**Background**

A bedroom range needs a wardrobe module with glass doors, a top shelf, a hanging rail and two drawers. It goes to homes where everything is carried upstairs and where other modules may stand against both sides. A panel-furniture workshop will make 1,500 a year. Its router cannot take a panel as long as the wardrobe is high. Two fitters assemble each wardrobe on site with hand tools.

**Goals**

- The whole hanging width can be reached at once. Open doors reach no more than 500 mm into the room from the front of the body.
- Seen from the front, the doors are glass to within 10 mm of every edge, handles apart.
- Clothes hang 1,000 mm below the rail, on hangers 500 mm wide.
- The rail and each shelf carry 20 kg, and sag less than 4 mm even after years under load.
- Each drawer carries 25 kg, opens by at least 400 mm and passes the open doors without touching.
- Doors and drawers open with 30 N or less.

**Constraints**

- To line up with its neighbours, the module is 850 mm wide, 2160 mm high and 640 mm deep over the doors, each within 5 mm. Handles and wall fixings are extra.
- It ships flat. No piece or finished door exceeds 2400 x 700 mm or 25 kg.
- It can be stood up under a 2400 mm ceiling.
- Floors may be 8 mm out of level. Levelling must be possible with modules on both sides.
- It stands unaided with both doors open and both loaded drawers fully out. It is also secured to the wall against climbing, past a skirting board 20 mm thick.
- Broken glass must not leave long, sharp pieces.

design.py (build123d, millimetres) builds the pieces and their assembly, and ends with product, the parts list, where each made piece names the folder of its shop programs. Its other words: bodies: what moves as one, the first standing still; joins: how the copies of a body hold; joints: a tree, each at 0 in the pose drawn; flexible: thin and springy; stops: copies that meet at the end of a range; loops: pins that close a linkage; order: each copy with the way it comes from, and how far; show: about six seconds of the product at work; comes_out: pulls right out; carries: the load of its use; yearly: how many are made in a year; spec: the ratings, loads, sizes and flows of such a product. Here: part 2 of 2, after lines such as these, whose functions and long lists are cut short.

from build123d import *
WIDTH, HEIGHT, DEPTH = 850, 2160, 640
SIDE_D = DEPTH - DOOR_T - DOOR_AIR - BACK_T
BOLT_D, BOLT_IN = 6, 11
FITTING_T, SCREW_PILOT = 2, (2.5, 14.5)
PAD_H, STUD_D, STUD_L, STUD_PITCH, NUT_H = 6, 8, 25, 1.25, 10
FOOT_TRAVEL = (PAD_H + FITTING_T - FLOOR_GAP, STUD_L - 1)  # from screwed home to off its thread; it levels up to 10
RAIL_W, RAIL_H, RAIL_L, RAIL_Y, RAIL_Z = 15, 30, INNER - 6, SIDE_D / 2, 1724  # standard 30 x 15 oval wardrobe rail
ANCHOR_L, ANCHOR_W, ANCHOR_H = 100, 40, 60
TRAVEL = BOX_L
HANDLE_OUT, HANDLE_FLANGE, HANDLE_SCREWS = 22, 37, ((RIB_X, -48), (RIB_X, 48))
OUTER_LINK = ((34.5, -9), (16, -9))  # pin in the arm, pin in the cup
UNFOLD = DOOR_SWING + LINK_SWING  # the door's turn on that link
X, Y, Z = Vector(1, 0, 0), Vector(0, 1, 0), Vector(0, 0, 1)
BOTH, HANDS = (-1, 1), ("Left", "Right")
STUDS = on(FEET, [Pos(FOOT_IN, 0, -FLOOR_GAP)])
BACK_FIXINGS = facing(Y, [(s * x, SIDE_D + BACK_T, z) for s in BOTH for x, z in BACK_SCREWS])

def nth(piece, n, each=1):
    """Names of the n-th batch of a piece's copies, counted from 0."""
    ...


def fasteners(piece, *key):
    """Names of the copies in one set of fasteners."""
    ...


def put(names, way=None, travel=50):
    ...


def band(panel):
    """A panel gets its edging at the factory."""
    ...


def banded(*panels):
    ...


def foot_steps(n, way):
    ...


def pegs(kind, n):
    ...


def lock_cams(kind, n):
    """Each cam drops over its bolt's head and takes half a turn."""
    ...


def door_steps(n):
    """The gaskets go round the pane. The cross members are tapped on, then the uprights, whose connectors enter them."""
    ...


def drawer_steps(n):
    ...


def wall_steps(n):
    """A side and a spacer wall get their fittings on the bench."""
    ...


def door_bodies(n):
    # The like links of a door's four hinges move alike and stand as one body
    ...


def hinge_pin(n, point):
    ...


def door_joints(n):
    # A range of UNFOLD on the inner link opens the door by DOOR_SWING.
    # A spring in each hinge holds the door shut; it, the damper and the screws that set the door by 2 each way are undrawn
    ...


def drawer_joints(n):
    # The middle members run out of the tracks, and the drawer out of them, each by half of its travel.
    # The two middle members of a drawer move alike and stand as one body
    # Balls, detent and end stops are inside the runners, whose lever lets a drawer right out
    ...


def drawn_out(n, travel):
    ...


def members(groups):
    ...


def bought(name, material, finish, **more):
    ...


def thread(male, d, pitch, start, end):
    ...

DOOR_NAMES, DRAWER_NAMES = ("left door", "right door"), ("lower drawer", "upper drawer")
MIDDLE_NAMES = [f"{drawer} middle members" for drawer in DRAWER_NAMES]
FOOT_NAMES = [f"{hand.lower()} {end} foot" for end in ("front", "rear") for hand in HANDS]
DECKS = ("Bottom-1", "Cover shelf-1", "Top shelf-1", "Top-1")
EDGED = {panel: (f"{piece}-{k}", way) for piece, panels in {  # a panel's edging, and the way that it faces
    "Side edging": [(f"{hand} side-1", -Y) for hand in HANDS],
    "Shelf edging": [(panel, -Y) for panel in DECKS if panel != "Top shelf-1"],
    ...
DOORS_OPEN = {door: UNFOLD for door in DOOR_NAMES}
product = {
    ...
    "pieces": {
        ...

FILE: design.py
        "Levelling foot": bought("levelling foot M8 x 25 with 4 mm hexagon socket in the stud, and 17 mm hexagon plastic pad", "steel", "black plastic", grams=14,
                                 threads=[thread(True, STUD_D, STUD_PITCH, [0, 0, PAD_H], [0, 0, PAD_H + STUD_L])]),

        "Wall bracket": bought("slotted anti-tip angle bracket 100 x 60 x 40 x 2", "steel", "zinc steel"),
        "Cam": bought("furniture cam 15 mm for 18 mm board", "zinc", "nickel"),
        "Cam bolt": bought("furniture cam bolt 34 mm, 6 x 11 thread for a 5 mm hole", "steel", "zinc steel",
                           threads=[thread(True, BOLT_D, -2, [0, 0, 0], [0, 0, -BOLT_IN])]),
        "Dowel": bought("fluted beech dowel 8 x 30", "beech", "beech"),  # its flutes crush to a push fit, drawn plain
        "Back screw": {"bought": "WOOD 3x20"},
        "Buffer": {"bought": "FOOT 8x2"},
        "Fitting screw": {"bought": "WOOD 3.5x16"},
        "Drawer screw": {"bought": "WOOD 4x45"},
        "Bracket screw": bought("pan-head chipboard screw 4 x 16", "steel", "zinc steel",
                                threads=[thread(True, 4, -1.8, [0, 0, 0], [0, 0, -16])]),
        "Connector screw": {"bought": "ISO7045 M4x12"},  # fitted with threadlocker
        "Cup screw": {"bought": "TAPPING 3.5x9.5"},
        "Handle screw": {"bought": "TAPPING 3.5x9.5"},
    },
    "bodies": {"carcass": ["Bottom-1"], **door_bodies(0), **door_bodies(1),
               **{name: members(drawer_steps(n)) for n, name in enumerate(DRAWER_NAMES)},
               **{name: nth("Runner middle", n, 2) for n, name in enumerate(MIDDLE_NAMES)},
               **{name: nth("Levelling foot", n) for n, name in enumerate(FOOT_NAMES)}},
    "joins": [*[[f"Hinge arm-{k}", f"Hinge plate-{k}", "snap"] for k in range(1, 9)],
              *[[f"Buffer-{k}", f"Cross member-{k}", "glue"] for k in range(1, 5)],
              *[[edge, panel, "glue"] for panel, (edge, way) in EDGED.items()],
              *[[gasket, f"Pane-{n + 1}", "clamp"] for n in (0, 1) for gasket in nth("Long gasket", n, 2) + nth("Short gasket", n, 2)],
              *[["Hanging rail-1", f"Rail socket-{k}", "rests"] for k in (1, 2)],
              *[["Joining strip-1", f"{hand} back-1", "clamp"] for hand in HANDS],
              *[[f"Filler-{k}", f"{hand} spacer-1", "glue"] for k, hand in enumerate(HANDS, 1)]],
    "joints": [*door_joints(0), *door_joints(1), *drawer_joints(0), *drawer_joints(1),
               *[{"name": name, "type": "screw", "on": "carcass", "moves": name, "at": list(stud.position),
                  "axis": [0, 0, -1], "pitch": STUD_PITCH, "range": [360 * mm / STUD_PITCH for mm in FOOT_TRAVEL],
                  "comes_out": True}  # the foot stays on the floor and raises its corner
                 for name, stud in zip(FOOT_NAMES, STUDS)]],
    "loops": [{"between": [f"{door} outer links", door], **hinge_pin(n, OUTER_LINK[-1])} for n, door in enumerate(DOOR_NAMES)],
    "stops": [stop for n, door in enumerate(DOOR_NAMES) for stop in (
        {"joint": door, "at": 0, "between": nth("Buffer", 2 * n) + ["Shelf edging-1"]},
        {"joint": door, "at": UNFOLD, "between": nth("Hinge cup", 4 * n) + nth("Inner hinge link", 4 * n)})],
    # The body is built lying down, and stood up once its back is on
    "order": [*wall_steps(0), *wall_steps(1), *map(band, DECKS),
              {"group": "cover", "steps": [put(banded("Cover shelf-1")), put(pegs("deck", 1), -Z)]},
              {"group": "rear plinth", "steps": [put(["Rear plinth-1"]), *foot_steps(2, -Y), *foot_steps(3, -Y)]},
              {"group": "drawer block", "steps": [
                  put(banded("Bottom-1")), put(fasteners("Dowel", "plinth", 0) + fasteners("Dowel", "plinth", 1), -Z),
                  put(["Plinth-1"], -Z), put(["@rear plinth"], -Z),
                  put(pegs("deck", 0), Z), put(["@Left spacer"], Z), put(["@Right spacer"], Z),
                  *lock_cams("deck", 0), put(["@cover"], Z), *lock_cams("deck", 1)]},
              put(["@Left side"]), put(["@drawer block"], X), put(banded("Top shelf-1"), X), put(banded("Top-1"), X),
              put(["@Right side"], X), *lock_cams("side", 0), *lock_cams("side", 1),
              {"group": "back", "steps": [put(["Joining strip-1"]), put(["Left back-1"], -X), put(["Right back-1"], X)]},
              put(["@back"], Y), put(nth("Back screw", 0, len(BACK_FIXINGS)), Y),
              put(nth("Wall bracket", 0, 2), Z), put(nth("Bracket screw", 0, 4), Z),
              {"put": ["Hanging rail-1"], "path": [[0, 0, RAIL_H + 5], [0, -SIDE_D, 0]]},
              *drawer_steps(0), *drawer_steps(1), *[put(["@" + name], -Y, SIDE_D) for name in DRAWER_NAMES],
              *door_steps(0), *door_steps(1), *[put(["@" + name], -Y, 100) for name in DOOR_NAMES]],
    "show": [{"move": DOORS_OPEN, "seconds": 1.6},
             {"move": drawn_out(0, TRAVEL), "seconds": 0.9},
             {"move": drawn_out(1, 220), "seconds": 0.8},
             {"move": drawn_out(0, 0) | drawn_out(1, 0), "seconds": 1.2},
             {"move": {name: 0 for name in DOOR_NAMES}, "seconds": 1.6}],
    "carries": [*[{"on": [name], "newtons": 200} for name in ("Top shelf-1", "Cover shelf-1", "Hanging rail-1")],
                *[{"on": [name], "newtons": 250} for name in nth("Drawer bottom", 0, 2)]],
    # It stands on its feet. Against tipping, the fitter fixes the brackets with 5 mm screws and plugs that suit the wall; these are left out
    "spec": {"size": [WIDTH, DEPTH + HANDLE_OUT + FITTING_T, HEIGHT + ANCHOR_H], "grams": 119500},
}
